We've been asked to develop a robotic lawn mower for a large garden-machinery brand, about 20,000 a year. They re-let the contract every year and count warranty returns against us. Their dealers do the repairs, so blades, battery and wheels must change from outside with ordinary hand tools. It's for private lawns up to about 800 m², cut over a couple of days. It stays inside a boundary wire and goes home when it rains. It must dock with the charging station they already sell: two contacts 56 mm apart, about 110 mm above the ground, giving 21 V at 3 A.

It runs on 18 V, draws about 45 W on average and should mow for 2 hours on a charge. I want a cut at least 180 mm wide, and a cutting height from 25 to 50 mm that the owner sets by hand from above, in steps he can read. It has to climb 35%. Keep it under 650 mm long, 400 wide and 260 high, so it gets under benches and through gaps in hedges, and under 9 kg, because people carry it with one hand. It lives outdoors all season, and people will hose it down whatever the manual says, so IPX5. Safety is to EN 50636-2-107: it must notice bumps, lifting and tilting, and have a stop button nobody can miss.

For making it, we have the usual appliance maker's set-up: machining, sheet metal, welding, plastics, rubber, castings, wire and springs, coating and board assembly, some in house and some at regular suppliers, plus the normal catalogue houses.

**Design reasoning**

**What the lawn asks for**

The hard cases are the slope, the bump and the hose. On 35% an 8 kg machine needs 78.5 × 0.33 = 26 N to climb, and I allow 9 N for rolling in grass. That is 35 N at the wheels. For area, 0.31 m/s times a 0.2 m cut sweeps about 225 m² an hour, or 450 m² a charge. Three charges a day cover 800 m² in two days, even with much overlap.

Two hours at 45 W is 90 Wh. Ten 18650 cells, five in series and two in parallel, give 18 V × 5 Ah = 90 Wh. That is exactly enough, with nothing over for an old pack. So the pack must get 3.5 Ah cells of the same size: 18 × 7 = 126 Wh, and 101 with a fifth faded.

**Two driven wheels and a caster**

Four driven wheels would climb better. But a gearmotor weighs 575 g, so two more take 8.0 kg to 9.15 kg. The caster gives back perhaps a quarter kilo, and the extra wheels then break the 9 kg limit. So two rear wheels drive and steer, and a caster carries the nose.

With 200 mm wheels each needs 35 × 0.1 / 2 = 1.75 N m. A 42 mm brushless planetary gearmotor at 169:1 is rated at 2.5 and peaks at 4.5. The two lie in line across the tub, 94 mm long each, and leave 44 mm between them for the main switch. The output shaft runs in a 6901 bearing behind a lip seal, so the wheel's load doesn't hang on the gearhead alone. The bearing is bonded to the shaft, because a press fit would push through the gears.

The axle height also sets the belly. The tub's floor is at 66 mm and the hatch's ribs reach down to about 52. A 150 mm wheel would drop them to 27 mm, into the grass.

**Cutting, and getting the disc between its neighbours**

A fixed steel bar, 200 × 40 × 2, weighs 125 g and stores about 19 J at 2,850 rpm. A small swinging blade of 2.6 g carries under 1 J and folds back from a stone. I take three of them on a 160 mm disc, with pivots at 70 mm radius and the blades' corners at 99.9, for a 200 mm cut. Each pulls about 19 N on its pivot. The 60 W motor drives the disc directly through an aluminium hub: 0.2 N m × 298 rad/s = 60 W.

The guard, 109 mm in radius, fits between the wheels' inner faces at 134. In front, the caster wheel sweeps to 106 mm from the spindle, so the guard's plate is cut flat at 98. The blades' corners stick out 2 mm there, so the plate must reach 102, still 4 clear of the caster.

**Setting the height**

Raising the whole chassis means lifting 78 N. Over 40 mm in 160° of knob that is 78 × 14.3 mm = 1.1 N m before friction, heavy going for wet fingers. Lifting only the motor, guard and disc takes about 12 N, of which 10 are weight and the rest the push of the seal round them, or 0.17 N m. So the motor sits in a cup that slides in a fixed sleeve, and two lugs of the cup rest on helical ramps of a drum under the knob. The deck can float up over a bump, though by only 1 mm at the highest cut. Nine detents give 5 mm steps from 20 to 60 mm.

The ramps are too steep to hold by themselves, so a leaf spring of about 6 N presses into the drum's notches. On their 30° flanks that gives 6 × 0.58 × 47.5 mm = 0.165 N m against the deck's 0.17, which leaves the rest to friction. So the leaf must be 0.7 mm thick, not 0.6, for about 0.26. An EPDM bellows closes the gap between cup and tub.

The sleeve guides the cup over only 51 mm at the lowest cut. An upward push at the guard's rim binds if friction exceeds 51 / (2 × 109) = 0.23. Greased acetal stays below that; dry and dirty, it may not. With the deck floated right up at the highest cut, the cup's top already comes within 1 mm of the crank, and the guard within 2 mm of the sleeve's lower end, so neither cup nor sleeve can grow. The range must shrink to the brief's 25 to 50 mm; then each can grow by 10, for 76 mm of guide and a limit of 0.35.

**A shell that feels**

Wheel current alone can't tell a bump from a hill: the 35% climb takes 35 N, and against a wall the wheels slip at about 78.5 × 2/3 × 0.7 = 37 N. Instead the outer shell floats on four coil springs, with 8 mm of travel forward and back at an estimated 10 N/mm. A full-speed bump holds ½ × 8 × 0.31² = 0.38 J and the springs take about 0.32; the two front ties stop the rest. The shell lies loose on the spring heads and can rise 7 mm. Three magnets in it pass Hall sensors inside the dry housing, for bump and lift. The red stop button, 82 × 50 mm, works through a magnet too, so it needs no hole in the lid. A tilt sensor is on the main board.

The shell's bridge is the handle. Console and lid step down in front of it and leave 41 mm for fingers.

**Keeping water out**

Tub and lid form one box, closed by a 3 mm cord squeezed to 2.3 under 14 screws. Console and hatch sit on foam gaskets, 2 mm squeezed to 1.3. O-rings seal the knob shaft, the motor mounts and the screws that pierce the housing. A membrane vent levels the pressure. Two stainless electrodes in a shallow dish sense rain.

**Materials and processes at 20,000 a year**

That volume pays for moulds, so nearly all plastic is injection moulded, with draft and even walls of mostly 2.2 to 3.5 mm. Tub, drive wheels, cup and guard are PP-GF30: stiff, and indifferent to water. Shell, cover, knob and stop button are ASA for the sun. Lid and console are PC-ABS, which shrinks little and keeps sealing faces flat. Sleeve and drum are acetal because they slide. Disc, crank, mounts and fork are PA6-GF30. Blades and detent spring are stamped. The hub is turned, with pilot, face and bore in one chucking so the disc runs true.

Gearmotors, blade motor, pack, bearings, seals, switch and connectors are bought.

**Leads, assembly and service**

The blade motor's leads have a loop for the deck's travel. All sensors in the lid plug into the panel board, so a single lead joins lid and tub. The charging lead runs from the floating nose with slack to a sealed M12 socket.

The tub is filled first: switch, drives, bellows, sleeve, drum, motor cup, boards. The lid is built on the bench, plugged in and screwed down. Battery, caster, disc, springs and shell follow, and the wheels go on last. For service, blades come off with a 3 mm hex key, the pack through a hatch with four screws and a strap with two, and a wheel with its snap cap and one M8 nut.

**Check against the brief**

- Size: met, about 550 × 362 × 233 mm against 650 × 400 × 260, the width taken over the wheel caps.
- Mass: met as drawn, 8 kg against 9, but the brakes asked for below must fit in the rest.
- Cut: met, 200 mm wide against 180, 20 to 60 mm high against 25 to 50, set from above in nine steps, or six once the range has shrunk to 25 to 50. The dial has marks but no figures to read yet; they must be added.
- 18 V, 45 W, 2 hours: not yet shown. A fresh pack only just reaches it on paper, with no reserve until the cells change, and the charging diode keeps any pack a little below the station's 21 V; to be tested on packs charged there, new and faded.
- 800 m²: to be tested.
- 35% slope: torque met, 1.75 against 2.5 N m, and 3.5 against the 4.5 peak if one wheel does all the work in a turn. Grip to be tested: with about two thirds of the weight on the drive wheels it needs a friction of roughly 0.7, doubtful on wet grass. The tyres need coarser lugs, proved on a wet 35% bank; if they still slip, the buyer must choose between slope and 9 kg. There is no parking brake either; only shorted windings and gear drag hold it, and it could roll into someone. Each wheel motor needs a spring-applied brake for over 26 × 0.1 / 2 = 1.3 N m at the wheel, with room to be found beside the main switch. None of the changes that this text asks for is in the model below yet, and all must be before its release.
- Docking: contact spacing and height met, 56 mm apart with sprung faces 104 to 115 mm up; charging at 21 V and 3 A to be tested.
- Boundary wire: a coil board in the nose; to be tested.
- Rain: sensor fitted; to be tested.
- IPX5: to be tested. The battery plug's opening isn't sealed, so bay and boards share one space, and a badly refitted hatch wets both. The plug and its opening must be sealed, and the bay given a vent of its own.
- EN 50636-2-107: sensors and stop are provided; stopping times and probe tests to be done.
- Dealer repairs: met for blades, battery and wheels.
- 20,000 a year: met for moulding, at about a minute a shot 333 hours a year for each moulded piece in the machine; assembly time to be worked out.
- Season outdoors, warranty returns: not shown. The console's PC-ABS and the wheel caps' PP need UV-stable grades, and drives and seals an endurance run.

One more trade-off is the blade motor. It sits in a plastic cup inside the sealed housing, without a fan, so a thermistor eases it off when it is hot. How often that happens in thick grass is to be tested.

design.py (build123d, millimetres) builds the pieces and their assembly, and ends with product, the parts list, where each made piece names the folder of its shop programs. Its other words: bodies: what moves as one, the first standing still; joins: how the copies of a body hold; joints: a tree, each at 0 in the pose drawn; holds_by: the pair that keeps a setting, or hand, or load; stops: copies that meet at the end of a range; couples: gears, screws, belts and cables; followers: pushed along until they touch; rolls: how it runs on the floor; springs: their two ends; cables: drawn only; order: each copy with the way it comes from, and how far; show: about six seconds of the product at work; along: threaded on before the wire is fixed; slings: cloth or cord fast to two bodies; bends: pressed aside as the other moves; yearly: how many are made in a year; spec: the ratings, loads, sizes and flows of such a product; turn: leaves its place by turning; drives: what moves each axis; unit: two parts of one bought reducer or screw. Part 1 of 4:

FILE: design.py
"""Robotic lawn mower: two driven rear wheels, a front caster, a three-blade disc and a floating shell.

The origin lies on the floor under the middle of the rear axle; the nose points to -y, and +x is the mower's left.
"""
import math
from functools import cache
from itertools import accumulate

from build123d import *


def tan(degrees):
    return math.tan(math.radians(degrees))


def polar(r, degrees, x=0, y=0):
    return x + r * math.cos(math.radians(degrees)), y + r * math.sin(math.radians(degrees))


def both(half):
    """A whole outline from its +x half, which runs from front to rear."""
    return [*half, *((-p[0], *p[1:]) for p in half[::-1] if p[0])]


def rect(w, length, r, x=0, y=0):
    return [(x + i * w / 2, y + j * length / 2, r) for i, j in ((1, -1), (1, 1), (-1, 1), (-1, -1))]


# ---------------------------------------------------------------- general
DRAFT = 1.0
SHUT_OFF = 3.5  # lean of the faces on which the halves of a mould shut
SHARP, CREASE = 50, 25  # degrees by which faces turn at a corner, and at a crease
WALL_FILLET, THIN_FILLET, RIB_FILLET = 1.5, 1.2, 0.8  # in inside corners: between walls of 3 and more, between thinner walls, and at ribs and bosses
SIDES = (-1, 1)  # right, left
PILOT = {2.9: 2.3, 3.5: 2.8, 4.2: 3.3}  # cored holes for thread-forming screws
CLEAR = {2.9: 3.2, 3.5: 3.9, 4.2: 4.6, 3: 3.4, 4: 4.5}
BOSS = {2.9: 6.0, 3.5: 7.0, 4.2: 8.5}
SCREW_RING_SEAT = {3: 0.78, 3.5: 0.78, 4: 0.78}  # depth of the seat of the O-ring round a screw that pierces the housing
INSERT_D, INSERT_L = 5.0, 8.0  # the stock M4 heat-set insert: its body and its hole; its knurls stand proud of both and are not drawn

# ---------------------------------------------------------------- axes
WHEEL_R, WHEEL_W, WHEEL_X = 100, 44, 134  # over the lugs; WHEEL_X is the inner face
AXLE_Z = WHEEL_R
SPINDLE_Y = -164  # the spindle stands under the height knob
CUT_Z, CUT_RANGE, DECK_FLOAT = 40, 20, 1  # cuts 20 to 60 high, drawn midway
KNOB_TURN = 80  # each way
CASTER_Y, CASTER_TRAIL, CASTER_R = -330, 20, 40
BUMP, YAW, LIFT, TILT = 8, 1.65, 7, 1.5  # travel of the shell: mm each way, degrees to each side, mm up, degrees nose up
STOP_STROKE = 4

# ---------------------------------------------------------------- shell
SHELL_WALL = 3.2
FOOT_Z, CAP_Z = 30, 260  # the lofts run out below and above the shell
# Creases of the body from nose to tail, (x, y, z): shoulder, edge of the cheek, and where the cheek runs out
SHOULDER = [(0, -398, 143), (40, -392, 143), (75, -375, 143), (102, -351, 143), (126, -329, 144), (147, -307, 145), (161, -281, 148), (165, -250, 151),
            (165, -200, 153), (162, -142, 152), (153, -126, 156), (153, -97, 158), (128, -62, 160), (124, 104, 160), (100, 129, 160), (0, 135, 160)]
CHEEK = [(0, -393, 152), (38, -387, 152), (71, -371, 152), (99, -348, 155), (123, -326, 157), (143, -304, 159), (155, -277, 166), (157, -249, 176),
         (154, -200, 192), (151, -155, 206), (151, -136, 212), (151, -97, 212), (124, -62, 212), (117, 102, 212), (96, 119, 212), (0, 122, 212)]
RUN_OUT = [(0, -372, 163), (28, -369, 164), (50, -360, 167), (61, -344, 174), (69, -315, 185), (76, -285, 193), (87, -257, 200), (102, -230, 203),
           (122, -192, 207), (136, -156, 214), (146, -136, 226), (149, -97, 226), (122, -62, 226), (114, 100, 226), (94, 115, 226), (0, 117, 226)]
BODY_CORNERS, BODY_DRAFT = (9, 10, 11, 12, 13, 14), 2.6
BLEND, SHOULDER_BLEND, CHEEK_BLEND = 2.5, 8, 4  # radii on the creases
# Heights along the mower, (y, z): the deck that the cover stands on, and the collar round the console with the bridge
DECK = [(-420, 139), (-372, 160), (-345, 170), (-310, 181), (-270, 191), (-230, 198), (-190, 202), (-150, 204), (-90, 205), (0, 203), (100, 198), (170, 192)]
COLLAR_TOP = [(-280, 198), (-240, 205), (-200, 211), (-160, 215), (-100, 218), (-40, 219), (20, 218), (70, 216), (120, 212), (170, 205)]
COLLAR = [(0, -254), (38, -251), (62, -238), (73, -212), (80, -160), (83, -100), (80, -40), (73, 20), (66, 70), (76, 116), (0, 120.5)]
# Frame round the console: top edge, inner edge
FRAME_TOP = [(0, -243, 207), (32, -240, 207), (51, -229, 209), (61, -208, 212), (68, -160, 217), (70, -100, 220), (68, -40, 221), (63, 8, 221), (64, 16, 221), (55, 60, 217), (0, 62, 217)]
FRAME_EDGE = [(0, -226, 201), (25, -224, 201), (41, -216, 202), (51, -200, 204), (60, -160, 207), (63, -100, 209), (61, -40, 210), (57, 4, 210), (62, 14, 210), (54, 38, 208), (0, 39, 208)]
FRAME_LIP = [(-280, 196.5), (-226, 198.5), (-160, 202), (-100, 203), (0, 203), (170, 203)]
# Skirt: its foot, the outer edge of its ledge, and the ledge's root inside the wall
SKIRT_FOOT = [(0, -372), (72, -372), (79, -382), (117, -371), (145, -347), (170, -318), (181, -286), (181, -250), (182, -200), (182, -152), (182, -133), (181, -105), (0, -105)]
SKIRT_EDGE = [(0, -369, 70), (74, -369, 70), (84, -377, 70), (114, -367, 70), (142, -344, 69), (166, -317, 68), (177, -285, 71), (177, -250, 78), (174, -200, 87), (171, -152, 96), (170, -133, 102), (170, -121, 104), (0, -121, 104)]
SKIRT_ROOT = [(0, -345, 73), (62, -347, 73), (72, -349, 73), (90, -340, 73), (114, -321, 73), (138, -299, 73), (149, -274, 81), (152, -245, 93), (152, -200, 107), (152, -160, 121), (150, -140, 128), (150, -130, 130), (0, -130, 130)]
SKIRT_TOP = [(-420, 114), (-139, 114), (-132, 68), (-80, 80)]  # falls to the spur before the wheel
HEM = [(-430, 57), (-113, 49)]  # the lower edge
ARCH_R, TAIL_Z = 113, 96
# Fender: outline at its foot, at the chamfer and over the top; the height of its top
FENDER_FOOT = [(165, -85), (167, -55), (167, -25), (167, 8), (157, 36), (118, 38), (110, 0), (112, -32), (116, -62), (141, -107)]
FENDER_CHAMFER = [(163, -84, 200), (165, -55, 212), (165, -25, 219), (165, 6, 220), (155, 33, 220), (120, 35, 206), (112, 0, 198), (114, -32, 194), (118, -61, 184), (142, -106, 187)]
FENDER_CROWN = [(157, -83, 216), (156, -55, 225), (155, -25, 229), (154, 3, 230), (146, 26, 232), (133, 24, 232), (138, 0, 233), (142, -30, 232), (146, -58, 228), (148, -98, 216)]
FENDER_TOP = [(-120, 190), (-95, 205), (-60, 218), (-25, 224), (5, 226), (30, 226), (60, 223)]
FENDER_DRAFT = 4  # the mould shuts along the fender's lower edge
# Rear bumper
BUMPER = [(175, 116), (175, 129), (164, 141), (100, 146), (0, 148)]
BUMPER_Z, BUMPER_CHAMFER = 120, 5
# Notch for the charging port, seen from the front: outer and inner edge of its chamfer
NOTCH_OUTER = [(0, -404, 84), (26, -402, 84), (46, -396, 86), (56, -392, 97), (68, -385, 122), (81, -376, 146), (86, -371, 178)]
NOTCH_INNER = [(0, -396, 96), (20, -395, 96), (36, -391, 97), (44, -386, 104), (51, -379, 128), (57, -373, 148), (66, -366, 178)]
NOTCH_BACK, PORT_R, PORT_FRONT = -362, 80, -393

# ---------------------------------------------------------------- white cover
COVER_WALL, SEAM_GAP = 2.8, 0.3
# Sections: y, height of the crown, then (x, z) of the inner crease, the ridge and the lip
COVER_ROWS = [(-410, 152, (38, 148), (46, 145.5), (53, 142)),
              (-370, 171, (46, 165), (55, 163), (61.5, 161)),
              (-330, 188, (55, 180), (66, 178), (75, 176.5)),
              (-290, 201, (63, 193), (78, 191.5), (89, 189)),
              (-250, 210, (70, 203), (92, 202), (105, 198)),
              (-210, 218, (77, 211.5), (107, 210.5), (124, 203.5)),
              (-170, 223, (84, 217), (119, 217.5), (143, 206.5)),
              (-130, 226, (88, 220.5), (126, 223.5), (152, 208)),
              (-90, 228, (89, 222), (127, 228), (148, 208.5)),
              (-50, 229, (88, 223), (121, 231.5), (130, 209)),
              (-10, 229, (85, 224), (113, 233.5), (121, 208)),
              (30, 228, (79, 224), (103, 234), (118, 206)),
              (70, 227, (71, 224), (93, 233.5), (117, 204)),
              (110, 225, (63, 223), (83, 231.5), (111, 201)),
              (150, 222, (55, 221), (73, 228), (101, 197))]
OPENING = [(0, -245), (33, -242), (53, -231), (63, -209), (70, -160), (73, -100), (71, -40), (64, 15), (58, 68), (72, 108), (86, 150), (0, 150)]
NOSE_R, NOSE_Y, APRON_Z, NOSE_BLEND, NOSE_BLEND_Z = 85, -395, 128, 10, 154.5
COVER_BLENDS = (3.5, 3, 2.5)  # reach of the blends at the inner crease, the ridge and the lip
COVER_INNER_BLENDS = (0, 1.5, 0)  # the same under the cover
FIN_END = [(112, 196), (102.5, 228), (99, 233)]  # (y, z) of the fins' rear face, which rolls over at the tip
COVER_BOSSES = [(s * x, y, z, reach) for s in SIDES for x, y, z, reach in ((25, -335, 167, 13.5), (45, -280, 183, 14), (106, -90, 200, 22), (92, 40, 196, 32))]  # x, y, foot, length
COVER_SCREWS = [boss[:3] for boss in COVER_BOSSES]

# ---------------------------------------------------------------- suspension of the shell
# The shell lies loose on the heads of four springs, which bend when it bumps and centre it again. Its pins slide up in the heads when it is lifted.
POSTS = [(s * x, y) for x, y in ((76, -240), (78, 78)) for s in SIDES]
POST_SEAT_Z, POST_SPRING_L, BUMP_WIRE, BUMP_BORE = 150, 32, 2.5, 17
SPIGOT_D, SPIGOT_L, HEAD_SPIGOT_L, SPIGOT_GRIP = BUMP_BORE + 0.06, 11, 4, 0.3  # the lid's spigots reach through three turns and hold the springs upright; six ribs on them stand out to SPIGOT_GRIP
BOOT_SEAT_D, BOOT_CUFF, BOOT_R, BOOT_T, BOOT_GRIP = 24, 4, (12, 15), 0.8, 0.45
HEAD_Z = POST_SEAT_Z + POST_SPRING_L
HEAD_GATE_R = 11  # the head's gate lies on a flat, clear of the boot
EYE_D, EYE_LAND, POST_PIN_D, POST_PIN_L, POST_BOSS_D = 7.4, 1, 6, 11, 11
# Four ties pass through ears of the tub and end the shell's travel: the front pair in round holes, the rear pair in slots, between which it swings.
EAR_Z, TIE_D, TIE_SHOULDER_Z, TIE_WASHER_T = 131.5, 10.5, 140.2, 1.5
FRONT_TIE_D, FRONT_TIE_DRAFT, FRONT_WASHER_D, FIN_L, FIN_Z = 15, 3.5, 35, 45, 136.2  # the fins land on the ears when the shell is pressed down
REAR_TIE_D, SLIDER_D, SLIDER_T, SLIDER_Z = 13, 18, 2, EAR_Z - 0.5
LIFT_SPRING_L, LIFT_WIRE, LIFT_BORE = 17, 1.0, 12.2  # the lift springs keep the tail down in a bump, and give way when it is picked up
FRONT_TIES = [(s * 127, -170, EAR_Z - LIFT) for s in SIDES]  # x, y, height of the tip
REAR_TIES = [(s * 110, 75, SLIDER_Z - SLIDER_T - LIFT_SPRING_L) for s in SIDES]
TIES = FRONT_TIES + REAR_TIES
MAGNETS, MAGNET_Z, MAGNET_H = [(-78, -205), (78, -205), (-82, 20)], 150, 4  # right, left, tail
PORT_FLOOR, PORT_TOP, PORT_WALL = 95.5, 127, 2.5
PORT_SCREWS, CONTACT_SCREWS = [(s * 43, -350) for s in SIDES], [(s * 28, -351) for s in SIDES]
CONTACT = dict(legs=(15.4, 10, 14), bends=(-90, 35), t=0.5, r=1, width=9)
CONTACT_HOLE = 5
CONTACT_STOP = [(-361.2, 95), (-369.9, 95), (-369.7, 103.6), (-361.2, 115.8)]  # (y, z) of the rib that catches a contact after 0.8 mm

# ---------------------------------------------------------------- drive wheel, about its own axle, z outward from the inner face
LUGS, TREAD_R, RIM_R, LUG_ROOT, LUG_TIP = 24, 90, 86.5, 5, 2
WEB_Z, WEB_T, HUB_Z, HUB_D, WHEEL_RIBS = 26, 3.5, 4, 17.4, 10  # the web's outer face and the hub's inner end
CAP_R, CAP_WALL, CAP_FOOT, CAP_FACE, CAP_DEPTH, SPOKES = 82.8, 2.2, 33, 45, 8, 5
CAP_BEAD, CAP_BEAD_Z, CATCHES, CATCH_R, CATCH_ANGLE, CATCH_WINDOW_W = 0.8, 35.5, 5, CAP_R + 0.25, 8, 14  # the cap's bead snaps behind catches in the rim
CAP_GATE_R = CAP_R + 0.1  # the gate lies on a flat of the bead, clear of the rim
PETAL = [(22, -7, 2.5), (52, -19.5, 20), (76, -15.5, 2.5), (78, 0, 50), (76, 15.5, 2.5), (52, 19.5, 20), (22, 7, 2.5)]  # pocket between two spokes
FORK = [(27, -3.5, 2.5), (58, -12, 15), (74.5, -21, 2.5), (78.5, 0, 50), (74.5, 21, 2.5), (58, 12, 15), (27, 3.5, 2.5)]  # pocket in a spoke's fork

# ---------------------------------------------------------------- wheel drive, z outward from the gearhead's face
MOUNT_X, MOUNT_W, MOUNT_T, MOUNT_HOLES, MOUNT_BORE = 116, 62, 3, 50, 50
GEAR_D, GEAR_L, MOTOR_L, GEAR_PCD, GEAR_RATIO = 42, 52, 42, 36, 169  # 42 mm planetary gearmotor, 4 x M3 on 36
SHAFT_D, SHAFT_FLATS = 12, 10
WHEEL_BEARING, WHEEL_BEARING_Z, SHAFT_SEAL = (12, 24, 6), 5, (12, 25, 5)  # 6901

# ---------------------------------------------------------------- chassis
TUB = both([(58, -301, 25), (100, -255, 40), (100, 110, 28)])
TUB_WALL, TUB_DRAFT, TUB_FILLET, FLANGE, RIM_Z, FLOOR_Z, SUMP_Z, STEP_Y = 3.5, 1.5, 5, 12.5, 135, 92, 66, -46
FLANGE_TAIL = both([(130, -330, 0), (130, 111, 0), (52, 121.3, 0)])  # the flange is cut back where the shell's tail comes forward
RIM_SCREWS = [(s * x, y, s * nx, ny) for s in SIDES for x, y, nx, ny in ((32, -308, 0, -1), (84.2, -282.7, 0.74, -0.67), (107, -215, 1, 0), (107, -125, 1, 0), (107, -48, 1, 0), (107, 44, 1, 0), (55, 116, 0, 1))]  # x, y, outward
CORD_D, CORD_AT, CORD_Z, CORD_FITTED, CHANNEL_W, CHANNEL_H, CHANNEL_RIB = 3, -0.6, RIM_Z - 0.8, 2.3, 3.8, 1.8, 1  # the cord lies in a channel of the tub's rim
LID_WALL, LID_FLANGE_T, SHELF_Z, LID_Z, GASKET_REBATE = 3, 4, 146, 182, 0.8
WELL_Y, WELL_Z = -47.5, 162  # the hump steps down behind the keypad, for the stop button's guide and a hand under the bridge
HUMP = both([(65, -231, 62), (65, 54, 12)])
LID_OPENING = both([(48, SPINDLE_Y - 49, 46), (48, -58, 6)])
VENT_AT, VENT_HOLE = (30, -272), 10
INLET_X, INLET_Z, INLET_D, INLET_FLAT, CHARGE_WIRE_D = 30, 108, 12, 5.4, 2.2  # M12 panel socket of the charging lead
BAY_Y, BAY_W, BAY_L, BAY_TOP = 62, 132, 72, 114
PACK_PLUG, PLUG_W, PLUG_L, PLUG_H, PLUG_Z, PLUG_FLANGE_T, PLUG_HOLES = (56, 43.5), 8, 16, 17, 122.5, 2.5, 26  # XT60 size; the pack plugs itself in as it goes up into the bay
PACK_W, PACK_L, PACK_H = 100, 69, 42  # ten 18650 cells
ISOLATOR_D, ISOLATOR_L, ISOLATOR_STROKE = 19, 28, 2  # the main switch, in the floor under the middle of the axle
STRAP_L, STRAP_W, STRAP_T, STRAP_HOLES = 128, 16, 1, 116
HATCH_W, HATCH_L, HATCH_T, HATCH_HOLES = 174, 84, 3, (158, 36)
GASKET_T, GASKET_FITTED = 2, 1.3
BOARD_T, BOARD_Z = 1.6, 102
MAIN_BOARD = dict(w=170, length=64, holes=[(x, y) for x in (-70, 0, 70) for y in (-27, 21)])
COIL_BOARD = dict(w=110, length=26, holes=[(-22, 0), (22, 0)])
HALL_BOARD = dict(w=22, length=32, holes=[(0, -12), (0, 12)])
PANEL_BOARD = dict(w=90, length=50, holes=[(x, y) for x in (-40.5, 40.5) for y in (-20, 20)])
# Keyed sockets on the boards, (x, y) of their middles
MAIN_SOCKETS = dict(battery=(53, 23), charge=(79, -15), right=(-45, 27), left=(24, 27), blade=(-55, -26), blade_hall=(-38.5, -27), panel=(-16.5, -27), coil=(12, -27))
PANEL_SOCKETS = dict(link=(20, -20), right=(-40.5, -3), left=(40.5, -3), tail=(-24, 20.5), stop=(0, 20.5), rain=(22, 20.5))
COIL_SOCKET, HALL_SOCKET = (0, 8), (-6.5, 0)
BATTERY_PEGS = [(s * 8, -3.2) for s in SIDES]  # of the Molex Mega-Fit socket
MAIN_Y, COIL_Y, PANEL_Y, PANEL_Z, HALL_OFFSET, HALL_DROP = -72, -272, -85, 186, 7, 6

# ---------------------------------------------------------------- cutting deck, z up from the blades
PIVOT_R, BLADES = 70, 3  # cuts 200 wide
BLADE_L, BLADE_W, BLADE_T, BLADE_HOLE, BLADE_BEVEL, BLADE_TIP = 36, 18, 0.6, 6.2, 20, 29.5
DISC_R, DISC_T, DISC_LOW, DISC_TOP, DISC_PCD = 80, 3, 1.2, 8, 31
HUB_FLANGE_D, HUB_FLANGE_T, HUB_BOSS_D, HUB_PILOT_D, HUB_TOP, SET_SCREW_Z = 42, 7, 18, 14, 21, 17.5
SPINDLE_D, SPINDLE_FLAT, BLADE_MOTOR_D, BLADE_MOTOR_L, BLADE_MOTOR_PCD, SPINDLE_SEAL = 8, 3.5, 57, 55, 44, (8, 22, 4)
GUARD_R, GUARD_T, GUARD_FRONT, GUARD_LOW = 109, 2.5, -98, -4
CUP_Z, CUP_TOP, CUP_D, CUP_WALL, CUP_FLOOR, MOTOR_Z, GUARD_PCD = 24, 118, 67.5, 2.5, 3, 34, 49
LUG_Z, LUG_WIDTHS, LUG_R, CABLE_NOTCH_W, CABLE_NOTCH_Z = 102, (4, 5), 42.5, 24, 110  # the lugs differ, so that the cup goes in one way only
MOTOR_PEG_R, MOTOR_PEG_D = 18, 3
SLIDE_DRAFT = 0.55
# The cup is guided over 51 mm at the lowest cut and 83 at the highest. Sleeve, ramps, notches and the knob's O-ring are greased, which is not drawn
SLEEVE_BORE, SLEEVE_WALL, SLEEVE_D, SLEEVE_LOW, SLEEVE_TOP, SLEEVE_FLANGE_T = 68.8, 2.5, 76.2, 87, 170, 3
DOME_R, DOME_Z, SLEEVE_SCREW_R, SLEEVE_SCREW_ANGLES, SLEEVE_EAR_T = 53, 112.5, 62, (-90, -15, 50, 130, 195), 4  # unevenly spaced, so that the sleeve sits one way only
BELLOWS_R, BELLOWS_FOLDS, BELLOWS_T = (39.5, 50.5), 4, 0.8  # 60 Shore A: it holds back 1.6 N of the deck's 10 N at the lowest cut
BELLOWS_LIP, BELLOWS_FLANGE, BELLOWS_SQUEEZE = 1.5, 2, 0.3

# ---------------------------------------------------------------- height setting
CAM_Z, CAM_FLANGE_T, CAM_FLANGE_R, CAM_IN, CAM_OUT, CAM_POST = DOME_Z + SLEEVE_FLANGE_T, 3, 52, 38.4, 42.3, 12
CAM_CHAMFER = 1  # clears the fillet at the foot of the sleeve's tube
CAM_RISE = CUT_RANGE / KNOB_TURN  # mm a degree
DETENTS, DETENT_R, DETENT_DEPTH, DETENT_FLANK = 9, 47.5, 1.2, 30  # one every 5 mm of height
CRANK_Z, CRANK_T, CRANK_W, CRANK_D, CRANK_TOP, CRANK_HEX, CRANK_STOP_R = 180, 3, 12, 18, 204, 14, 26
RING_LEAD_L, RING_LEAD_ANGLE = 1.7, 18  # lead-in of the crank's shaft for the knob's O-ring, to ISO 3601-2
TONGUE_W, TONGUE_POINT, CRANK_FORK_H, CRANK_FUNNEL = 5, 3.5, 6, 3  # the fork finds the tongue from 7 degrees off as the lid comes down
LEAF = dict(legs=(21, 28, 2.2, 4), bends=(-8, -37, 90), t=0.6, r=2.4, width=8)
LEAF_X, LEAF_Z, LEAF_HOLES = 54.1, 124.6, (5, 15)

# ---------------------------------------------------------------- caster
CASTER_BEARING, CASTER_LOW = (8, 22, 7), 97  # 608
CASTER_W, CASTER_HUB_W, FORK_GAP, FORK_T, CROWN_Z, FORK_TOP, STEM_D, AXLE_D = 28, 31, 32, 3.5, 83, 94, 8, 8
CLIP_GROOVE, CLIP_T = 7, 0.9  # DIN 6799 7

# ---------------------------------------------------------------- console
CONSOLE_WALL, CONSOLE_Z, PLATFORM_Z, CONSOLE_RIM_Z = 2.5, 191.5, 195, 196
CONSOLE = both([(55, -239, 34), (74, -170, 150), (77, -60, 300), (69, 58, 12)])
PLATFORM = both([(43, -211, 40), (54, -110, 150), (55, -45, 14)])
BROW_Z, BROW_RISE = 199.5, (-135, -75)  # the brow runs round the keypad, and rises between these y
HAND_W, HAND_Y = 100, 11.5  # the console is open behind the stop button, so that fingers reach under the bridge
SEAL_WALL = both([(62.5, -228.5, 60), (62.5, -50.5, 8)])
CONSOLE_SCREWS = [(s * x, y) for s in SIDES for x, y in ((54, -66), (54, -145), polar(54.5, -58, 0, SPINDLE_Y))]
TAIL_SCREWS = [(s * 56, 45) for s in SIDES]
KEYPAD_W, KEYPAD_L, KEYPAD_Y, KEYPAD_T, KEYPAD_SUNK = 90, 58, -86, 1.2, 0.6
KEY_X, KEY_Y, SWITCH_H = [19 * (k - 1.5) for k in range(4)], -73, 5
KEY_HOLE_D = 16  # the console is open under each key and round it, where the thin rubber flexes
WINDOW_W, WINDOW_L, WINDOW_Y, WINDOW_END_GAP = 62, 21, -98, 0.7  # the gap in the keypad clears the stub of the window's gate
STOP_W, STOP_Y, STOP_Z, STOP_WALL = 82, -19, 224, 2.2
STOP_FACETS = [(200, STOP_W, -25, 25, 2.2), (212, 73, -16.5, 24, 3.4), (221, 60, -8, 22.5, 4.6), (STOP_Z, 51, -4, 20, 3.4)]  # z, width, front, rear, corner
STOP_DISH, STOP_DISH_W = [(-20, 210.5), (-1, 223), (32, 223)], 40  # (y, z) of the field between its two ridges
STOP_POST_Y, STOP_POST_D, STOP_POST_TOP, STOP_MAGNET_X = STOP_Y + 4, 13, 215, 19
STOP_SPRING_D, STOP_SPRING_L, STOP_WIRE = 22.4, 46, 1.4
RAIN, RAIN_D, RAIN_RING_SEAT, RAIN_BOSS_L, RAIN_DISH = [(s * 6, 24) for s in SIDES], 3, 1.9, 11.5, (24, 12, 2.5)  # both heads lie in one dish
KNOB_Z, KNOB_TOP, KNOB_WALL, KNOB_SKIRT_R, KNOB_SKIRT_H, LOBES, LOBE_R, VALLEY_R, LOBE_FALL = 196.8, 215, 2.4, 35, 4, 5, 33, 21.5, 2.6
DIAL_R, DIAL_T, DIAL_RING_H, DIAL_SCREWS = 43, 1.5, 3.6, [(0, s * 14.5) for s in SIDES]


# ================================================================ shapes used by many pieces
def mitre(before, here, after):
    """Where a corner goes when both its sides move one unit to their right."""
    a, b = ((q - p).normalized().cross(Vector(0, 0, 1)) for p, q in ((before, here), (here, after)))
    return (a + b) / (1 + a.dot(b))


def outline(corners, z=0, grow=0):
    """A closed wire through corners (x, y, radius), anticlockwise, moved outward by grow."""
    points, arcs = [Vector(x, y, z) for x, y, _ in corners], []
    for k, (p, (_, _, r)) in enumerate(zip(points, corners)):
        before, after = points[k - 1], points[(k + 1) % len(points)]
        a, b = (before - p).normalized(), (after - p).normalized()
        p, half = p + mitre(before, p, after) * grow, math.radians(a.get_angle(b)) / 2
        r = max(r + math.copysign(1, b.cross(a).Z) * grow, 0.3) if r else 0
        arcs.append((p + a * r / math.tan(half), p + (a + b).normalized() * (r / math.sin(half) - r), p + b * r / math.tan(half), r))
    edges = []
    for (start, middle, end, r), following in zip(arcs, arcs[1:] + arcs[:1]):
        edges += [Edge.make_three_point_arc(start, middle, end)] if r else []
        edges.append(Edge.make_line(end, following[0]))
    return Wire(edges)


def stepped(corners, *levels):
    """A solid over one outline, through levels (z, grow)."""
    return Solid.make_loft([outline(corners, z, grow) for z, grow in levels], ruled=True)


def prism(corners, root, tip, grow=0, draft=DRAFT):
    """A drafted solid: the outline holds at the height root, and narrows toward tip."""
    return stepped(corners, (root, grow), (tip, grow - abs(tip - root) * tan(draft)))


def peg(d, root, tip, x=0, y=0, draft=DRAFT):
    """A round boss or core pin, d across at its tip."""
    h, at = abs(tip - root), Plane((x, y, root), z_dir=(0, 0, tip - root))
    return Solid.make_cone(d / 2 + h * tan(draft), d / 2, h, at) if draft else Solid.make_cylinder(d / 2, h, at)


def box(x0, x1, y0, y1, z0, z1):
    return Solid.make_box(abs(x1 - x0), abs(y1 - y0), abs(z1 - z0), Plane((min(x0, x1), min(y0, y1), min(z0, z1))))


def band(corners, z0, z1, outer, inner):
    """A flat ring along an outline."""
    return Solid.extrude(Face(outline(corners, z0, outer), [outline(corners, z0, inner)]), (0, 0, z1 - z0))


def wall_on(corners, root, tip, outer, inner):
    """A drafted wall along an outline."""
    way = math.copysign(1, tip - root)
    return prism(corners, root, tip, outer).cut(prism(corners, tip + way, root - way, inner + abs(tip - root) * tan(DRAFT)))


def pin(d, z0, z1, x=0, y=0):
    return peg(d, z0, z1, x, y, 0)


def spigot(root, tip):
    """The outline (r, z) of a spigot for a bump spring, from its root to its tip."""
    way = math.copysign(1, tip - root)
    return [(SPIGOT_D / 2, root), (SPIGOT_D / 2, tip - way), (SPIGOT_D / 2 - 0.7, tip)]


def pilot(size, mouth, floor, x=0, y=0):
    """The cored hole of a thread-forming screw, with its lead-in."""
    way, r = math.copysign(1, floor - mouth), PILOT[size] / 2
    return Pos(x, y) * lathe([(0, mouth - way * 0.2), (r + 0.6, mouth - way * 0.2), (r, mouth + way * 0.4), (r - abs(floor - mouth) * tan(SLIDE_DRAFT), floor), (0, floor)])


def rib(a, b, root, tip, t=1.6):
    """A drafted rib from a to b in plan, t thick at its tip."""
    a, b = Vector(*a), Vector(*b)
    n = (b - a).normalized().cross(Vector(0, 0, t / 2))
    return stepped([(p.X, p.Y, 0) for p in (a + n, b + n, b - n, a - n)], (root, abs(tip - root) * tan(0.6)), (tip, 0))


def crush_ribs(d, shoulder, mouth, x=0, y=0, centres=0.5):
    """Six ribs in the seat of a bearing of the diameter d; they are 0.2 tight, and the bore between them is clear. Their centres lie outside d by centres, or inside it on a spigot."""
    way = math.copysign(1, mouth - shoulder)
    one = lathe([(0, shoulder - way), (0.6, shoulder - way), (0.6, mouth - 1.8 * way), (0.25, mouth - 0.6 * way), (0, mouth - 0.6 * way)])
    return [Pos(*polar(d / 2 + centres, 30 + 60 * k, x, y)) * one for k in range(6)]


def lathe(profile):
    """The solid that a profile of (r, z) sweeps about z."""
    return Solid.revolve(Face(Wire.make_polygon([(r, 0, z) for r, z in profile])), 360, Axis.Z)


def across(profile, x0, x1):
    """The solid that a profile of (y, z) sweeps along x."""
    return Solid.extrude(Face(Wire.make_polygon([(x0, y, z) for y, z in profile])), (x1 - x0, 0, 0))


def along(profile, y0, y1):
    """The solid that a profile of (x, z) sweeps along y."""
    return Solid.extrude(Face(Wire.make_polygon([(x, y0, z) for x, z in profile])), (0, y1 - y0, 0))


def sunk(line, depth):
    """An open line of points in a plane, moved to its right."""
    p = [Vector(*q) for q in line]
    p = [p[0] * 2 - p[1], *p, p[-1] * 2 - p[-2]]
    return [tuple(b + mitre(a, b, c) * depth)[:2] for a, b, c in zip(p, p[1:], p[2:])]


def under(line, depth=0, smooth=True, reach=260):
    """All that lies more than depth under a line of (y, z), right across the mower."""
    p = [Vector(-reach, y, z) for y, z in sunk(line, depth)]
    top = [Edge.make_spline(p)] if smooth else [Edge.make_line(a, b) for a, b in zip(p, p[1:])]
    rest = [p[-1], Vector(-reach, p[-1].Y, 0), Vector(-reach, p[0].Y, 0), p[0]]
    return Solid.extrude(Face(Wire(top + [Edge.make_line(a, b) for a, b in zip(rest, rest[1:])])), (2 * reach, 0, 0))


def over(line, depth=0, smooth=True):
    """All that lies above it."""
    (y0, _), (y1, _) = line[0], line[-1]
    return box(-250, 250, y0 + 4, y1 - 4, 10, 300).cut(under(line, depth, smooth))


def inset(rings, wall):
    """Rings of points, moved inward so that the facets between them lie wall deeper."""
    moved = []
    for j, ring in enumerate(rings):
        moved.append([])
        for i, p in enumerate(ring):
            runs = [p - ring[i - 1], ring[(i + 1) % len(ring)] - p]
            rises = [p - rings[j - 1][i]] if j else []
            rises += [rings[j + 1][i] - p] if j + 1 < len(rings) else []
            normals = [run.cross(rise).normalized() for run in runs for rise in rises]
            a, b, c = (sum((n * n.dot(e) for n in normals), e * 0.03) for e in (Vector(1, 0, 0), Vector(0, 1, 0), Vector(0, 0, 1)))
            s = sum(normals, Vector()) * wall
            moved[-1].append(p - (b.cross(c) * s.X + c.cross(a) * s.Y + a.cross(b) * s.Z) / a.dot(b.cross(c)))
    return moved


def footing(ring, z, draft):
    """A ring carried down to the height z with draft."""
    flat = [Vector(p[0], p[1]) for p in ring]
    return [tuple(p + mitre(flat[k - 1], p, flat[(k + 1) % len(flat)]) * (ring[k][2] - z) * tan(draft) + Vector(0, 0, z)) for k, p in enumerate(flat)]


def faceted(rings, corners, wall=0, foot=FOOT_Z, cap=CAP_Z):
    """A solid of curved facets between rings of points, smooth but at the corners; both ends run straight on to a flat."""
    rings = [[Vector(*p) for p in ring] for ring in rings]
    count = len(rings[0])
    spans = [[k % count for k in range(a, b + 1)] for a, b in zip(corners, [*corners[1:], corners[0] + count])]
    knots = [[0, *accumulate((rings[1][a] - rings[1][b]).length for a, b in zip(span, span[1:]))] for span in spans]
    rings = inset(rings, wall) if wall else rings
    rings = [[Vector(p.X, p.Y, foot) for p in rings[0]], *rings, [Vector(p.X, p.Y, cap) for p in rings[-1]]]
    edge = lambda points, at: Edge.make_spline(points, parameters=at) if len(points) > 2 else Edge.make_line(*points)
    return Solid.make_loft([Wire([edge([ring[k] for k in span], at) for span, at in zip(spans, knots)]) for ring in rings], ruled=True)


def symmetric(halves, corners, wall=0, **ends):
    """As faceted, from the +x halves of the rings."""
    rings = [ring if len(ring) > len(halves[-1]) else both(ring) for ring in halves]
    return faceted(rings, sorted({*corners, *(len(rings[0]) - k for k in corners)}), wall, **ends)


def creases(solid, ring):
    """The edges of a faceted solid that run along one of its rings, longest first."""
    return sorted((e for e in solid.edges() if sum(e.distance_to(p) < 0.05 for p in ring) > 1), key=lambda e: -e.length)


def blended(solid, r, above):
    """The solid with all edges rounded that reach over a height."""
    return solid.fillet(r, [e for e in solid.edges() if e.bounding_box().max.Z > above])


def sharp_edges(part, hollow=True, where=lambda edge: True, least=SHARP):
    """The edges at which two faces meet in a sharp inside corner, or else in an outside one."""
    sides = {}
    for face in part.faces():
        for edge in face.edges():
            sides.setdefault(edge, []).append((face, edge))
    found = []
    for (face, edge), (other, _) in (pair for edge, pair in sides.items() if len(pair) == 2 and edge.length > 0.001 and where(edge)):
        a, b = face.normal_at(edge @ 0.5), other.normal_at(edge @ 0.5)
        if a.get_angle(b) > least and (a.cross(b).dot(edge % 0.5) < 0) == hollow:
            found.append(edge)
    return ShapeList(found)


def softened(room, above):
    """A form of the shell's core, with its creases rounded where they reach over a height."""
    return room.fillet(WALL_FILLET, sharp_edges(room, False, lambda e: e.bounding_box().max.Z > above, CREASE))


def cove(part, edges, reach, steps=30):
    """A hollow bead in an inside corner that runs on over several faces; it is sunk a little into them, and runs out at both ends."""
    path, sections = Wire(edges), []
    faces = ShapeList(face for face in part.faces() if any(edge in edges for edge in face.edges()))
    for k in range(steps + 1):
        at = path @ (0.005 + 0.99 * k / steps)
        a, b = (face.normal_at(at) for face in sorted(faces.sort_by_distance(at)[:2], key=lambda face: face.normal_at(at).Z))
        middle, r = (a + b).normalized(), reach / tan(a.get_angle(b) / 2)
        depth = math.hypot(r, reach) - r
        low = at - middle * depth * (0.2 if 0 < k < steps else 1.2)
        start, end = (low + middle * (r + depth) - n * r for n in (a, b))
        sections.append(Wire([Edge.make_three_point_arc(start, low + middle * depth, end), Edge.make_line(end, low - middle / 2), Edge.make_line(low - middle / 2, start)]))
    return Solid.make_loft(sections)


def lies_at(*heights):
    """Picks the edges that lie level at one of these heights."""
    return lambda edge: any(all(abs((edge @ t).Z - z) < 0.01 for t in (0, 0.4, 1)) for z in heights)


def upright(edge):
    return abs((edge % 0.5).Z) > 0.9


def roots(part, *heights):
    """The sharp inside corners where walls, ribs and bosses stand on the floors at these heights."""
    return sharp_edges(part, where=lies_at(*heights))


def level(points, z):
    return [(x, y, z) for x, y, *_ in points]


def strip(legs, bends, t, r, width):
    """A bent strip: it starts along +x with its underside at z = 0, and a positive angle folds it up."""
    at, heading, low, high = Vector(0, -width / 2, 0), 0, [], []
    way = lambda degrees: Vector(math.cos(math.radians(degrees)), 0, math.sin(math.radians(degrees)))
    ends = [Edge.make_line(at, at + way(90) * t)]
    for leg, angle in zip(legs, (*bends, 0)):
        low.append(Edge.make_line(at, at + way(heading) * leg))
        high.append(low[-1].translate(way(heading + 90) * t))
        at += way(heading) * leg
        if angle:
            radius = r + t if angle > 0 else -r
            centre = at + way(heading + 90) * radius
            for edges, reach in ((low, radius), (high, radius - t)):
                edges.append(Edge.make_three_point_arc(*(centre - way(heading + 90 + angle * k / 2) * reach for k in range(3))))
            heading += angle
            at = centre - way(heading + 90) * radius
    ends.append(Edge.make_line(at, at + way(heading + 90) * t))
    return Solid.extrude(Face(Wire(low + high + ends)), (0, width, 0))


def bellows(lower, upper, cuff, height, inner, outer, folds, t, grip):
    """A folded sleeve from z = 0 up. Its cuffs sit on seats of the radii lower and upper, and are thicker inward by grip, so that they are stretched on."""
    pitch = (height - 2 * cuff) / folds
    line = [(lower, 0), (lower, cuff), *(p for k in range(folds) for p in ((outer, cuff + (k + 0.4) * pitch), (outer, cuff + (k + 0.6) * pitch), (inner, cuff + (k + 1) * pitch)))]
    line = [*line[:-1], (upper, height - cuff), (upper, height)]
    inside = [(lower, 0), (lower - grip, grip), (lower - grip, cuff - grip), *line[1:-1], (upper - grip, height - cuff + grip), (upper - grip, height - grip), (upper, height)]
    return lathe([*sunk(line, t), *inside[::-1]])


# ================================================================ shell and cover
def body_form(wall=0):
    rings = [footing(both(SHOULDER), FOOT_Z + 8, BODY_DRAFT), SHOULDER, CHEEK, RUN_OUT]
    body = symmetric(rings, BODY_CORNERS, wall, foot=FOOT_Z - wall)
    for ring, r in () if wall else ((SHOULDER, SHOULDER_BLEND), (CHEEK, CHEEK_BLEND)):
        body = body.fillet(r, creases(body, ring)[:1])
    body = body.cut(over(DECK, wall))
    return softened(body, AXLE_Z) if wall else body


def collar_form(wall=0):
    top = level(COLLAR, 222)
    collar = symmetric([footing(both(top), 186, 4), top], (8, 9), wall, foot=180 - wall).cut(over(COLLAR_TOP, wall))
    if wall > 0:
        return softened(collar, 190)
    return collar if wall else collar.fillet(BLEND, collar.faces().sort_by(Axis.Z)[-1].edges())


def fender_forms(wall=0):
    foot = footing(level(FENDER_FOOT, 150), FOOT_Z + 8, FENDER_DRAFT)
    left = faceted([foot, FENDER_CHAMFER, FENDER_CROWN], (0, 3, 4, 5, 9), wall, foot=FOOT_Z - wall).cut(over(FENDER_TOP, wall))
    if wall >= 0:
        left = softened(left, AXLE_Z) if wall else blended(left, BLEND, AXLE_Z)
    return [left, left.mirror(Plane.YZ)]


def skirt_form(wall=0):
    rings = [level(SKIRT_FOOT, FOOT_Z + 8), SKIRT_EDGE, SKIRT_ROOT]
    skirt = symmetric(rings, (1, 2, 3, 11), wall, foot=FOOT_Z - wall, cap=140).cut(over(SKIRT_TOP, wall, False))
    if wall:
        return skirt.fillet(WALL_FILLET, sharp_edges(skirt, False, lambda e: e.length > 200 and abs(e.center().X) > 160 and e.center().Z > FOOT_Z))  # under the ledges
    return skirt.fillet(BLEND, creases(skirt, both(SKIRT_EDGE)))


def bumper_form(wall=0):
    plan = both([(x, y, 0) for x, y in BUMPER])
    bumper = stepped(plan, (FOOT_Z - wall, 2.5 - wall), (BUMPER_Z - BUMPER_CHAMFER - 0.4 * wall, -wall), (BUMPER_Z - wall, -BUMPER_CHAMFER - 0.4 * wall))
    return softened(bumper, AXLE_Z) if wall else blended(bumper, BLEND, AXLE_Z)


def funnel_form(wall=0):
    """The opening for the console."""
    funnel = symmetric([footing(both(FRAME_EDGE), 188, -3), FRAME_EDGE, FRAME_TOP], (7, 8, 9), -wall, foot=187.5)
    return funnel.fillet(WALL_FILLET, sharp_edges(funnel, where=lambda e: e.center().Y > 0)) if wall else funnel


def notch_form(wall=0):
    """The opening for the charging port."""
    throat = [(max(x - 1, 0), y + 8, z + 1) for x, y, z in NOTCH_INNER]
    rings = [[(x, z, -y) for x, y, z in both(ring)] for ring in (throat, NOTCH_INNER, NOTCH_OUTER)]
    back = NOTCH_BACK + 6 + wall
    return (Rot(90, 0, 0) * faceted(rings, (3, 6, 7, 10), -wall, foot=-back - 1, cap=420)).cut(across([(back - 4.8, 80), (back + 9, 80), (back + 9, 190), (back + 1.9, 190)], -100, 100))


def arch_form(x0, x1, over_spur):
    """The room of a wheel: round above the axle, and open downward."""
    front, top, rear = (x0, -ARCH_R, AXLE_Z), (x0, 0, AXLE_Z + ARCH_R), (x0, ARCH_R, AXLE_Z)
    low = [(x0, -WHEEL_R, 20), (x0, -WHEEL_R, AXLE_Z - 2)] if over_spur else [(x0, -ARCH_R - 2, 20)]
    rest = [rear, (x0, ARCH_R + 2, 20), *low, front]
    return Solid.extrude(Face(Wire([Edge.make_three_point_arc(front, top, rear), *(Edge.make_line(a, b) for a, b in zip(rest, rest[1:]))])), (x1 - x0, 0, 0))


def hem_form():
    """All that lies under the shell's lower edge."""
    return under([*HEM, (60, HEM[-1][1]), (100, TAIL_Z), (200, TAIL_Z)], smooth=False)


# Pillars hang from the deck and are cored from above, under the cover
PILLAR_ROOT, PILLAR_WALL = 212, 2.2
SCREW_PILLARS = [*((x, y, MAGNET_Z + MAGNET_H, 2.9) for x, y in MAGNETS), *((x, y, PORT_TOP, 3.5) for x, y in PORT_SCREWS)]  # x, y, foot, screw
TIE_PILLARS = [*((x, y, FRONT_TIE_D, FRONT_TIE_DRAFT) for x, y, _ in FRONT_TIES), *((x, y, REAR_TIE_D, 0.6) for x, y, _ in REAR_TIES)]  # x, y, diameter at the shoulder, draft


def pillars():
    """All that hangs from the deck: ties, pins of the posts, and pillars for the magnets and the port."""
    solids = [peg(7.5, PILLAR_ROOT, z, x, y, 0.6).cut(pilot(size, z, z + 12.5, x, y)) for x, y, z, size in SCREW_PILLARS]
    for (x, y, d, draft), (_, _, tip) in zip(TIE_PILLARS, TIES):
        s = math.copysign(1, x)
        if (x, y, tip) in FRONT_TIES:
            parts = [peg(TIE_D, TIE_SHOULDER_Z + 1, tip, x, y, 0.6), rib((x, y - FIN_L / 2), (x, y + FIN_L / 2), PILLAR_ROOT, FIN_Z, 1.6)]
        else:
            parts = [peg(TIE_D, TIE_SHOULDER_Z + 1, SLIDER_Z, x, y, 0.6), peg(BOSS[4.2], SLIDER_Z + 1, tip, x, y, 0.6), rib((x, y), (x - s * 12.5, y), PILLAR_ROOT, TIE_SHOULDER_Z, 1.6)]
        solids.append(peg(d, PILLAR_ROOT, TIE_SHOULDER_Z, x, y, draft).fuse(*parts).cut(pilot(4.2, tip, min(tip + 16, TIE_SHOULDER_Z), x, y)))
    r, boss, tip = POST_PIN_D / 2, POST_BOSS_D / 2, HEAD_Z - POST_PIN_L
    cone = lambda at: (at, HEAD_Z + EYE_LAND + at - EYE_D / 2)
    post = lathe([(0, tip), (r - 1.2, tip), (r - 0.1, tip + 2), cone(r), cone(boss), (boss + 0.4, PILLAR_ROOT), (0, PILLAR_ROOT)])
    return solids + [Pos(x, y) * post for x, y in POSTS]


def pillar_cores():
    cores = [peg(3.9, PILLAR_ROOT, z + 15, x, y, 0.6) for x, y, z, _ in SCREW_PILLARS]
    cores += [peg(d - 2 * PILLAR_WALL, PILLAR_ROOT, TIE_SHOULDER_Z + 2.5, x, y, draft) for x, y, d, draft in TIE_PILLARS]
    cores += [peg(4.4, TIE_SHOULDER_Z + 3, SLIDER_Z - 0.5, x, y, 0.6) for x, y, _ in REAR_TIES]
    return cores + [peg(POST_BOSS_D - 2 * PILLAR_WALL, PILLAR_ROOT, HEAD_Z + 4.5, x, y).fuse(peg(2, HEAD_Z + 5, HEAD_Z - POST_PIN_L + 2.5, x, y, 0.6)) for x, y in POSTS]


@cache
def shell_outside():
    """The shell as the cavity forms it."""
    with BuildPart() as outside:
        add([body_form(), collar_form(), bumper_form()])
        fillet(sharp_edges(outside.part, where=lambda e: e.length > 100), WALL_FILLET)  # the long roots of collar and bumper; the cover's fins stand between collar and fenders
        add([*fender_forms(), skirt_form()])
        ledge = sharp_edges(outside.part, where=lambda e: e.center().X > 0 and e.length > 20 and SKIRT_EDGE[4][2] < e.center().Z < SKIRT_EDGE[8][2] and e.center().Y < SKIRT_EDGE[8][1])
        left = cove(outside.part, ledge, WALL_FILLET)
        add([left, left.mirror(Plane.YZ)])
        add([funnel_form(), notch_form()], mode=Mode.SUBTRACT)
        add(pillar_cores(), mode=Mode.SUBTRACT)
        add([peg(9, z + 14, z, x, y, 2).fuse(pin(CLEAR[3.5], z - 3.5, z + 1, x, y)) for x, y, z in COVER_SCREWS], mode=Mode.SUBTRACT)
    return outside.part


@cache
def shell_room():
    """What the core takes out of it."""
    w = SHELL_WALL
    with BuildPart() as room:
        add([body_form(w), collar_form(w)])
        add(funnel_form(w).cut(under(FRAME_LIP)), mode=Mode.SUBTRACT)
        fillet(room.edges(Select.NEW).sort_by(SortBy.LENGTH)[-1], WALL_FILLET)
        add([*fender_forms(w), skirt_form(w), bumper_form(w)])
        port = peg(2 * PORT_R, 60, 149, 0, PORT_FRONT + PORT_R, 0.6).translate((0, -0.5, 0))
        add(notch_form(w).cut(port), mode=Mode.SUBTRACT)
        fillet(room.edges(Select.NEW).filter_by(lambda e: abs(e.center().X) < 1).sort_by(Axis.Z)[-1], WALL_FILLET)
        inside_spurs = along(both([(160.5, 10), (157, 220)]), -130, 130)
        add([(arch_form(s * 118, s * 165, False) & inside_spurs).fuse(arch_form(s * 150, s * 200, True)) for s in SIDES])
        add([arch_form(s * 113, s * 119, False).cut(over(DECK, w)) for s in SIDES])  # under the deck, the arch runs right through the wall
        wells = [peg(14, z + 14, z - 2.5, x, y, 2) for x, y, z in COVER_SCREWS]
        add(pillars() + wells, mode=Mode.SUBTRACT)
        free = lambda e: e.length > 4 and all(math.hypot(e.center().X - x, e.center().Y - y) > 15 for x, y, *_ in REAR_TIES + SCREW_PILLARS)  # not the fins' ends, nor pillars that run into walls
        fillet(room.edges(Select.NEW).filter_by(free), THIN_FILLET)
    return room.part


def make_shell():
    with BuildPart() as shell:
        add(shell_outside())
        add([shell_room(), hem_form()], mode=Mode.SUBTRACT)
    return shell.part


def cover_section(p, blends):
    """A crowned middle and straight bands through the points p, blended at the creases, ridges and lips."""
    edges = [Edge.make_three_point_arc(p[-1], p[0], p[1]), *(Edge.make_line(a, b) for a, b in zip(p[1:], p[2:]))]
    reach = [*blends, 0, 0, *blends[::-1]]
    edges = [e.trim(reach[k - 1] / e.length, 1 - reach[k] / e.length) for k, e in enumerate(edges)]
    return Wire([edge for k, e in enumerate(edges) for edge in [e, *([Edge.make_bezier(e @ 1, p[k + 1], edges[(k + 1) % len(edges)] @ 0)] if reach[k] else [])]])


def ahead_of_nose(wall=0):
    """All that lies before the cover's nose: its apron leans back a little and rolls over into the top, higher toward the corners."""
    sections = []
    for angle in range(-60, 61, 6):
        centre = (NOSE_R - NOSE_BLEND - 0.5, NOSE_BLEND_Z + 2.5 * (angle / 48) ** 6)
        start, middle, end = (Vector(x, 0, z) for a in (1.5, 30, 58) for x, z in [polar(NOSE_BLEND - wall, a, *centre)])
        head, foot = end + Vector(-30, 0, 30 * tan(32)), Vector(start.X + (start.Z - 100) * tan(1.5), 0, 100)
        rest = [end, head, Vector(120, 0, 200), Vector(120, 0, 100), foot, start]
        wire = Wire([Edge.make_three_point_arc(start, middle, end), *(Edge.make_line(a, b) for a, b in zip(rest, rest[1:]))])
        sections.append(Pos(0, NOSE_Y + NOSE_R) * Rot(0, 0, angle - 90) * wire)
    return Solid.make_loft(sections)

@cache
def cover_form(wall=0):
    """The cover's top, lofted from nose to tail, with its lip running down past the deck."""
    sections = []
    for k, (y, crown, crease, ridge, lip) in enumerate(COVER_ROWS):
        before, after = COVER_ROWS[max(k - 1, 0)], COVER_ROWS[min(k + 1, len(COVER_ROWS) - 1)]
        depth = wall * math.hypot(1, (after[1] - before[1]) / (after[0] - before[0]))
        foot = lip[0] + (lip[1] - 110) * tan(4)
        half = [(0, crown - depth), *sunk([(0, crown), crease, ridge, lip, (foot, 110)], depth)[1:-1], (foot - depth, 110 - wall)]
        sections.append(cover_section([Vector(x, y, z) for x, z in both(half)], COVER_INNER_BLENDS if wall else COVER_BLENDS))
    low, knee, tip = (Vector(0, y - wall, z - wall / 3) for y, z in FIN_END)
    start, end = knee + (low - knee).normalized() * 2.5, knee + (tip - knee).normalized() * 2.5
    rest = [end, knee + (tip - knee) * 6, Vector(0, 200, 270), Vector(0, 200, 80), knee + (low - knee) * 4.4, start]
    behind = Solid.extrude(Face(Wire([Edge.make_bezier(start, knee, end), *(Edge.make_line(a, b) for a, b in zip(rest, rest[1:]))])), (400, 0, 0)).translate((-200, 0, 0))
    rim = level(OPENING, 225)
    opening = symmetric([footing(both(rim), 190, -4), rim], (8, 10), -wall, foot=100)
    return Solid.make_loft(sections).cut(ahead_of_nose(wall), behind, opening)


@cache
def cover_side():
    """The side of the seam that the cover lies on."""
    apron = along(both([(x - 1, z) for x, _, z in NOTCH_INNER[4:]]), -430, NOTCH_BACK - 2)
    return over(DECK, -SEAM_GAP).fuse(apron).cut(collar_form(-SEAM_GAP), *fender_forms(-SEAM_GAP))


def cover_bosses():
    return [peg(BOSS[3.5], z + reach + 1.5, z, x, y, 0.6).cut(pilot(3.5, z, z + reach - 1, x, y)) & cover_form(COVER_WALL / 2) for x, y, z, reach in COVER_BOSSES]


def make_cover():
    with BuildPart() as cover:
        add(cover_form())
        add(cover_form(COVER_WALL), mode=Mode.SUBTRACT)
        add(cover_side(), mode=Mode.INTERSECT)
        add(cover_bosses())
    return cover.part


def port_form(wall=0):
    half = [(43 - wall, PORT_FLOOR - PORT_WALL + wall), (53 - wall, PORT_TOP + wall)]
    back = NOTCH_BACK + PORT_WALL - wall
    form = (along(both(half), -400, -340) & across([(-400, 80), (back - 1, 80), (back + 0.1, 132), (-400, 132)], -70, 70)).solid()
    return form.fillet(THIN_FILLET, [e for e in form.edges() if e.center().Y > -399 and e.center().Z < PORT_TOP]) if wall else form


def make_port():
    with BuildPart() as port:
        add(port_form() & peg(2 * PORT_R - 3.6, PORT_TOP + 1, 90, 0, PORT_FRONT + PORT_R + 0.1, 0.8))
        add([prism(rect(31, 19, 2, s * 35.5, -353), PORT_TOP, PORT_TOP - PORT_WALL) for s in SIDES])
        add(port_form(PORT_WALL), mode=Mode.SUBTRACT)
        add([rib((x, NOTCH_BACK + 1), (x, NOTCH_BACK - 12), PORT_FLOOR - 1, PORT_TOP - 10, 2) & across(CONTACT_STOP, -50, 50) for x, _ in CONTACT_SCREWS])
        add([peg(BOSS[2.9], PORT_TOP - 1, PORT_TOP - 10, x, y) for x, y in CONTACT_SCREWS])
        fillet(roots(port.part, PORT_TOP - PORT_WALL), RIB_FILLET)
        add([pilot(2.9, PORT_TOP, PORT_TOP - 8.1, x, y) for x, y in CONTACT_SCREWS], mode=Mode.SUBTRACT)
        with Locations(*((x, y, PORT_TOP) for x, y in PORT_SCREWS)):
            Hole(CLEAR[3.5] / 2, PORT_WALL + 1)
    return port.part


def make_contact():
    with BuildPart() as contact:
        add(strip(**CONTACT))
        with Locations((CONTACT_HOLE, 0, CONTACT["t"])):
            Hole(CLEAR[2.9] / 2, 1)
    return contact.part


def make_post_head():
    """A funnel leads the shell's pin into the eye, and centres the shell that rests in it."""
    eye, r, top = EYE_D / 2, BOOT_SEAT_D / 2, BOOT_CUFF
    with BuildPart() as head:
        with BuildSketch(Plane.XZ):
            Polygon((eye, 0), (SPIGOT_D / 2 - 2.1, 0), (SPIGOT_D / 2 - 2, -HEAD_SPIGOT_L), *spigot(0, -HEAD_SPIGOT_L)[::-1], (r, 0), (r - 0.04, top - 0.6), (r - 0.6, top),
                    (eye + top - EYE_LAND, top), (eye, EYE_LAND), align=None)
        revolve()
        add(across([(HEAD_GATE_R, 0), (r + 1, 0), (r + 1, top), (HEAD_GATE_R - top * tan(DRAFT), top)], -r, r), mode=Mode.SUBTRACT)
    return head.part


def make_tie_slider():
    """Its flange meets the tub's ear when the tail is lifted; its tube then lands on the tie's washer, and carries the mower."""
    bore, tube, end = BOSS[4.2] / 2 + 0.4, LIFT_BORE / 2 - 0.25, LIFT - (EAR_Z - SLIDER_Z) - SLIDER_T - LIFT_SPRING_L
    with BuildPart() as slider:
        with BuildSketch(Plane.XZ):
            Polygon((bore, 0), (bore + 0.13, end), (tube - 0.11, end), (tube, -SLIDER_T), (SLIDER_D / 2, -SLIDER_T), (SLIDER_D / 2, -0.6), (SLIDER_D / 2 - 0.6, 0), align=None)
        revolve()
    return slider.part


def make_boot():
    with BuildPart() as boot:
        add(bellows(BOOT_SEAT_D / 2, BOOT_SEAT_D / 2, BOOT_CUFF, HEAD_Z + BOOT_CUFF - SHELF_Z, *BOOT_R, 5, BOOT_T, BOOT_GRIP))
    return boot.part


def make_spring(d, wire, length):
    with BuildPart() as spring:
        with BuildSketch():
            Circle(d / 2)
            Circle(d / 2 - wire, mode=Mode.SUBTRACT)
        extrude(amount=length)
    return spring.part


def make_lift_spring():
    return make_spring(LIFT_BORE + 2 * LIFT_WIRE, LIFT_WIRE, LIFT_SPRING_L)


def make_bump_spring():
    return make_spring(BUMP_BORE + 2 * BUMP_WIRE, BUMP_WIRE, POST_SPRING_L)


# ================================================================ drive wheels
def rim_outline():
    """The rim's outside, crowned in the middle so that the tread is keyed on."""
    return [(RIM_R - 0.3, 0), (RIM_R, WHEEL_W / 2), (RIM_R - 0.3, WHEEL_W)]


def sector(profile, angle):
    """A profile of (r, z), swept through an angle that lies evenly about +x."""
    return Solid.revolve(Face(Wire.make_polygon([(*polar(r, -angle / 2), z) for r, z in profile])), angle, Axis.Z)


def at_catches(solid):
    """A copy at each catch of the cap."""
    return [Rot(0, 0, 360 * k / CATCHES + 180 / WHEEL_RIBS) * solid for k in range(CATCHES)]


def catch_windows():
    """Tapered fingers of the core reach through the web to form each catch's ramp; a screwdriver pushes the cap off the same way."""
    tip = CAP_BEAD_Z + 1.1
    reach = lathe([(0, -1), (CAP_R + 1.65, -1), (CAP_R + 1.25, CAP_BEAD_Z - 0.5), (CATCH_R - 0.4, tip), (0, tip)])
    return at_catches(reach & prism(rect(16, CATCH_WINDOW_W, 1.5, CAP_R + 2), tip + 1, -2, draft=-SHUT_OFF))


def make_wheel():
    inner, web = CAP_R + 0.9, WEB_Z - WEB_T
    catch = [(inner + 1, CAP_BEAD_Z - 1), (CATCH_R, CAP_BEAD_Z), (CATCH_R, CAP_BEAD_Z + 1.6), (inner + 1, CAP_BEAD_Z + 5.5)]
    with BuildPart() as wheel:
        with BuildSketch(Plane.XZ):
            Polygon((0, HUB_Z), (HUB_D / 2, HUB_Z), (HUB_D / 2 + 0.3, web), (inner - 0.4, web), (inner, 0), *rim_outline(), (inner + 0.5, WHEEL_W), (inner, WEB_Z), (0, WEB_Z), align=None)
        revolve()
        with PolarLocations(0, WHEEL_RIBS):
            add(rib((HUB_D / 2 - 1, 0), (inner + 1, 0), web + 1, HUB_Z + 3, 1.8))
            add(rib((CAP_R - 5, 0), (inner + 1, 0), WEB_Z - 1, CAP_FOOT, 1.8))  # the cap stops on these
        fillet(sharp_edges(wheel.part, where=lambda e: lies_at(web, WEB_Z)(e) or upright(e) and e.center().Z < web), THIN_FILLET)
        with BuildSketch():
            Circle(SHAFT_D / 2 + 0.04)
            Rectangle(SHAFT_FLATS + 0.08, 2 * SHAFT_D, mode=Mode.INTERSECT)
        extrude(amount=WHEEL_W, mode=Mode.SUBTRACT)
        add(at_catches(sector(catch, CATCH_ANGLE)))
        add(catch_windows(), mode=Mode.SUBTRACT)
        add(peg(SHAFT_FLATS - 1, HUB_Z, HUB_Z + 0.9, draft=45), mode=Mode.SUBTRACT)
    return wheel.part


def make_tyre():
    mid = WHEEL_W / 2
    section = lambda z, r, less: Wire.make_polygon([(x, side * (w / 2 - less), z) for x, side, w in ((RIM_R + 1, -1, LUG_ROOT + 1), (r, -1, LUG_TIP), (r, 1, LUG_TIP), (RIM_R + 1, 1, LUG_ROOT + 1))])
    with BuildPart() as tyre:
        with BuildSketch(Plane.XZ):
            Polygon((TREAD_R - 0.4, 0), (TREAD_R, mid), (TREAD_R - 0.4, WHEEL_W), *rim_outline()[::-1], align=None)
        revolve()
        for end, stagger in ((WHEEL_W, 0), (0, 180 / LUGS)):
            lug = Solid.make_loft([section(mid, WHEEL_R, 0), section(end, WHEEL_R - 0.3, 0.25)], ruled=True)
            with PolarLocations(0, LUGS, stagger):
                add(lug)
    return tyre.part
